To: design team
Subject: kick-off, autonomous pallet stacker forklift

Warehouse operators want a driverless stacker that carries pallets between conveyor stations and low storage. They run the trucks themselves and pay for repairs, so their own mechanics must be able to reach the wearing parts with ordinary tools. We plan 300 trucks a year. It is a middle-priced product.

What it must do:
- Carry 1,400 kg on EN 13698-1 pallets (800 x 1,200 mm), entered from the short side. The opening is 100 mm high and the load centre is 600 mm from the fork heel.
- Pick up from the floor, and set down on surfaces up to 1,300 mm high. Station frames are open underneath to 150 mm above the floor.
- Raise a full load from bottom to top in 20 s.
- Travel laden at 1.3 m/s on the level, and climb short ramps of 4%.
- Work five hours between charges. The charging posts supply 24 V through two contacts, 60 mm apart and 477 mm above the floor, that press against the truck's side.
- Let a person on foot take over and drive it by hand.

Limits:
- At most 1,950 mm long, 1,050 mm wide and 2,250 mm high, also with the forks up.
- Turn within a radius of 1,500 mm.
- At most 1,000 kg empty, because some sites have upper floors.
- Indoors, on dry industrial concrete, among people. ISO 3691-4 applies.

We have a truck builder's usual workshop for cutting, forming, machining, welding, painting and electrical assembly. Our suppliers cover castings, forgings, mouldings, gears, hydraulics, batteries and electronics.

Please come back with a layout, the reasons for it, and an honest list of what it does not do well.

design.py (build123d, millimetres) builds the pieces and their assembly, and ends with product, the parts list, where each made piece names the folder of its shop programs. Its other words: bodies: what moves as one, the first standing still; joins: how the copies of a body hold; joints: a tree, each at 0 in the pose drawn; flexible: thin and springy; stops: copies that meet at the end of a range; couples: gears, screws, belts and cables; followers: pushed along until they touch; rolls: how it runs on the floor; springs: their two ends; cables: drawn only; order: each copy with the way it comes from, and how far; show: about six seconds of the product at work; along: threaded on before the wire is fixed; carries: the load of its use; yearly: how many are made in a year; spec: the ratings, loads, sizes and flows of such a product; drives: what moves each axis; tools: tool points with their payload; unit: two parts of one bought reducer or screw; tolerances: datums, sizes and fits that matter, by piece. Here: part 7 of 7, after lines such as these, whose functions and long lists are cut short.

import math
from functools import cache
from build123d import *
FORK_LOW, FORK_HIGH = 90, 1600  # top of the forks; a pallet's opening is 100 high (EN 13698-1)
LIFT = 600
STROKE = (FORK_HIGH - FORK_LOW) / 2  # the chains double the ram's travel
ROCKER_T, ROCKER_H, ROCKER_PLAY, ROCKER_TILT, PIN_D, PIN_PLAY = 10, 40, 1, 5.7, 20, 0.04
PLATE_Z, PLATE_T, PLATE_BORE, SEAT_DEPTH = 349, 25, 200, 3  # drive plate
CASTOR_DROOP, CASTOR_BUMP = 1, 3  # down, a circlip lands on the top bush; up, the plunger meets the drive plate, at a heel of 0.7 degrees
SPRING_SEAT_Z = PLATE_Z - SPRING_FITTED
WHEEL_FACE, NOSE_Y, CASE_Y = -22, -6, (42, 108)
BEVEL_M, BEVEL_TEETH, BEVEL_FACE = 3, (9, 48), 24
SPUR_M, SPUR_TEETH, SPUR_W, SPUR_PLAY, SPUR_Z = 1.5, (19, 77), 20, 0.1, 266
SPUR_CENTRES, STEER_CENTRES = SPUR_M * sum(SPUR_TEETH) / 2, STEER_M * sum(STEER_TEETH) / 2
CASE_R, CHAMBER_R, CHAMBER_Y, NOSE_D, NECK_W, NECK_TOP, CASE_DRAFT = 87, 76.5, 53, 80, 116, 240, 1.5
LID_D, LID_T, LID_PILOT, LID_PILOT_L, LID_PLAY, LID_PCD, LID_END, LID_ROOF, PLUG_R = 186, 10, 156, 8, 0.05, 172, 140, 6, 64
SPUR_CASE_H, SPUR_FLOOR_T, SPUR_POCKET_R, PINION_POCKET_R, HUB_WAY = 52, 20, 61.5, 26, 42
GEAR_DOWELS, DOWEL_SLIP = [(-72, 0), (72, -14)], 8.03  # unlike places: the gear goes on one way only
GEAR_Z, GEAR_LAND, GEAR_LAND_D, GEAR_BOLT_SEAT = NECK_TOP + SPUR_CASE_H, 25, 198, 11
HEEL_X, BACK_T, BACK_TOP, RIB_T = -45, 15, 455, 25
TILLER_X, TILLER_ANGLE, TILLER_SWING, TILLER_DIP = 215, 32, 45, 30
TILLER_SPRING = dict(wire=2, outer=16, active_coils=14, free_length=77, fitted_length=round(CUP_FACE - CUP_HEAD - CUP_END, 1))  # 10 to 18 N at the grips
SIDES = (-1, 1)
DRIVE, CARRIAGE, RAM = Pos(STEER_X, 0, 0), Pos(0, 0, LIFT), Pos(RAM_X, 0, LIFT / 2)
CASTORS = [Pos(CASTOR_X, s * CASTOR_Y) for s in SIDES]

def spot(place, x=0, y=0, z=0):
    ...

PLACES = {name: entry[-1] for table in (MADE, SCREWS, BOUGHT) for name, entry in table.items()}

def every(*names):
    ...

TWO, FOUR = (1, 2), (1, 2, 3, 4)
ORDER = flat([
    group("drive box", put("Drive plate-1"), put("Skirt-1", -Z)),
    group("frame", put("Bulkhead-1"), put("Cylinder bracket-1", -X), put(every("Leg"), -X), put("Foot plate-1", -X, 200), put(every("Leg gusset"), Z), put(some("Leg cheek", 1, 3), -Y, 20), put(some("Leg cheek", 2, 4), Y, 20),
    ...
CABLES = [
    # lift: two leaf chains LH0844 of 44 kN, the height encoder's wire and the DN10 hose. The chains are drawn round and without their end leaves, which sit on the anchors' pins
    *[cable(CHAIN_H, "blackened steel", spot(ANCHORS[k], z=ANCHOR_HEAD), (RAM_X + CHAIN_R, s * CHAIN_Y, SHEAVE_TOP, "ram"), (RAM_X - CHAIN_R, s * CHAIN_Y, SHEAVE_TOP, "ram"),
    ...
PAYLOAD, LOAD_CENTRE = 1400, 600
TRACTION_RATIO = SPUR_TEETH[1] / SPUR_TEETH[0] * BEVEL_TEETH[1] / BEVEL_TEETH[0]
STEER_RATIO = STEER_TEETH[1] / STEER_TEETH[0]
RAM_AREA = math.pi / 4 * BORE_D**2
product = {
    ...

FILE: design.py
    "stops": [
        {"joint": "ram", "at": -LIFT / 2, "between": ["Cylinder rod-1", "Cylinder barrel-1"]},
        {"joint": "ram", "at": STROKE - LIFT / 2, "between": ["Cylinder rod-1", "Cylinder barrel-1"]},
        {"joint": "lift", "at": -LIFT, "between": ["Inner rib-1", "Foot plate-1"]},
        {"joint": "lift", "at": 2 * STROKE - LIFT, "between": ["Mast roller-2", "Top stop-1"]},
        {"joint": "tiller", "at": 0, "between": ["Tiller stem-1", "Tiller post-1"]},
        {"joint": "tiller", "at": TILLER_DIP, "between": ["Tiller stem-1", "Tiller post-1"]},
        *[{"joint": "tiller swivel", "at": s * TILLER_SWING, "between": ["Tiller stop pin-1", "Top deck-1"]} for s in SIDES],
        *[{"joint": f"castor spring {k}", "at": -CASTOR_DROOP, "between": [f"Plunger circlip-{k}", f"Plunger top bush-{k}"]} for k in TWO],
        *[{"joint": f"castor spring {k}", "at": CASTOR_BUMP, "between": [f"Castor plunger-{k}", "Drive plate-1"]} for k in TWO],
        *[{"joint": f"rocker {k}", "at": s * ROCKER_TILT, "between": [f"Rocker plate-{2 * k}", f"Leg bridge-{k}"]} for k in TWO for s in SIDES],
    ],
    "couples": [
        {"follows": "lift", "drive": "ram", "ratio": 2, "cable": True},
        {"follows": "bevel shaft", "drive": "traction", "ratio": -BEVEL_TEETH[1] / BEVEL_TEETH[0], "between": ["Bevel pinion-1", "Crown wheel-1"], "unit": True},
        {"follows": "traction rotor", "drive": "bevel shaft", "ratio": -SPUR_TEETH[1] / SPUR_TEETH[0], "between": ["Motor pinion-1", "Spur wheel-1"]},
        {"follows": "steering shaft", "drive": "steer", "ratio": -STEER_RATIO, "between": ["Steering pinion-1", "Steering gear-1"]},
    ],
    "followers": [{"joint": "tiller plunger", "between": ["Tiller plunger-1", "Tiller stem-1"], "toward": 1}],
    "springs": [
        *[{"copy": f"Castor spring-{k}", "from": [f"castor spring {k}", spot(CASTORS[k - 1], z=SPRING_SEAT_Z)], "to": ["chassis", spot(CASTORS[k - 1], z=PLATE_Z)]} for k in TWO],
        {"copy": "Tiller spring-1", "from": ["tiller swivel", spot(PLACES["Tiller spring"][0])], "to": ["tiller plunger", spot(PLACES["Tiller spring"][0], z=TILLER_SPRING["fitted_length"])]},
    ],
    "rolls": {"along": [1, 0, 0], "driven_by": "traction",
              "wheels": [["traction", "Drive tyre-1"], *[[f"load roller {k}", f"Load roller-{k}"] for k in FOUR], *[[f"castor wheel {k}", f"Castor wheel-{k}"] for k in TWO]]},
    "drives": [
        {"joint": "traction", "by": ["Traction stator-1", "Traction rotor-1"], "rated": round(5.5 * TRACTION_RATIO * 0.93), "peak": round(18 * TRACTION_RATIO * 0.93), "speed": round(2600 * 6 / TRACTION_RATIO), "brake": True},
        {"joint": "steer", "by": ["Steering motor-1", "Steering output-1"], "rated": round(58 * STEER_RATIO * 0.9), "peak": round(100 * STEER_RATIO * 0.9), "speed": 60},
        # The power pack gives 135 bar, and its relief valve opens at 150. The ram only pushes, and weight lowers it; its "brake" is the shut holding valve
        {"joint": "ram", "by": ["Cylinder barrel-1", "Cylinder rod-1"], "rated": round(13.5 * RAM_AREA, -2), "peak": round(15 * RAM_AREA, -2), "speed": 50, "brake": True},
    ],
    "tools": [{"on": "Fork-1", "at": spot(CARRIAGE, HEEL_X - LOAD_CENTRE, 0, FORK_LOW), "payload_kg": PAYLOAD}],
    "carries": [{"on": every("Fork"), "newtons": round(PAYLOAD * 9.81)}],
    "tolerances": {
        "Spur case": {"general": "ISO 2768-mK", "datums": [[60, -50, SPUR_CASE_H], [0, SPUR_CENTRES, 2]], "features": [{"at": [x, y, SPUR_CASE_H - 6], "size": "H7", "position": 0.03} for x, y in GEAR_DOWELS]},
        "Bevel case": {"datums": [[CASE_R - 4, 0, CASE_Y[1]], [LID_PILOT / 2, 0, CASE_Y[1] - 5]], "features": [{"at": [LID_PILOT / 2, 0, CASE_Y[1] - 5], "size": "H7"}]},
        "Case lid": {"general": "ISO 2768-mK", "datums": [[CASE_R - 4, 0, 0], [(LID_PILOT - LID_PLAY) / 2, 0, -1]], "features": [{"at": [(LID_PILOT - LID_PLAY) / 2, 0, z], "size": "h8"} for z in (-1, 1 - LID_PILOT_L)]},
        "Steering gear": {"general": "ISO 2768-mK", "datums": [[0, -110, 0], [0, 0, GEAR_LAND]], "features": [{"at": [x, y, 6], "size": "H7", "position": 0.03} for x, y in GEAR_DOWELS]},
    },
    "cables": CABLES,
    "order": ORDER,
    "show": [
        {"move": {"ram": -LIFT / 2}, "seconds": 1.2}, {"move": {"traction": -450}, "seconds": 1.2}, {"move": {"ram": STROKE - LIFT / 2}, "seconds": 2},
        {"move": {"ram": 0}, "seconds": 1}, {"move": {"traction": 0}, "seconds": 1.2}, {"move": {"steer": 80, "tiller swivel": 40, "tiller": 20}, "seconds": 1}, {"move": {"steer": 0, "tiller swivel": 0, "tiller": 0}, "seconds": 1},
    ],
    "spec": {"grams": 835000, "size": [1740, 920, 2030], "volts": 24, "watts": 800, "run_hours": 5, "rpm": 2600, "use": "indoor vehicle",
             "work": [{"drive": "ram", "by": "fluid", "out": "lift", "travel": 2 * STROKE, "newtons": round(PAYLOAD * 9.81), "rated": round(15 * RAM_AREA, -2)}],
             # The gear oil's way from filler to drain. The hydraulic oil stays in the bought pack, hose and cylinder.
             "flows": [{"of": "oil", "bar": 0, "in": spot(PLACES["Oil plug"][0], z=-12), "out": spot(PLACES["Drain plug"][0], z=-12)}]},
}
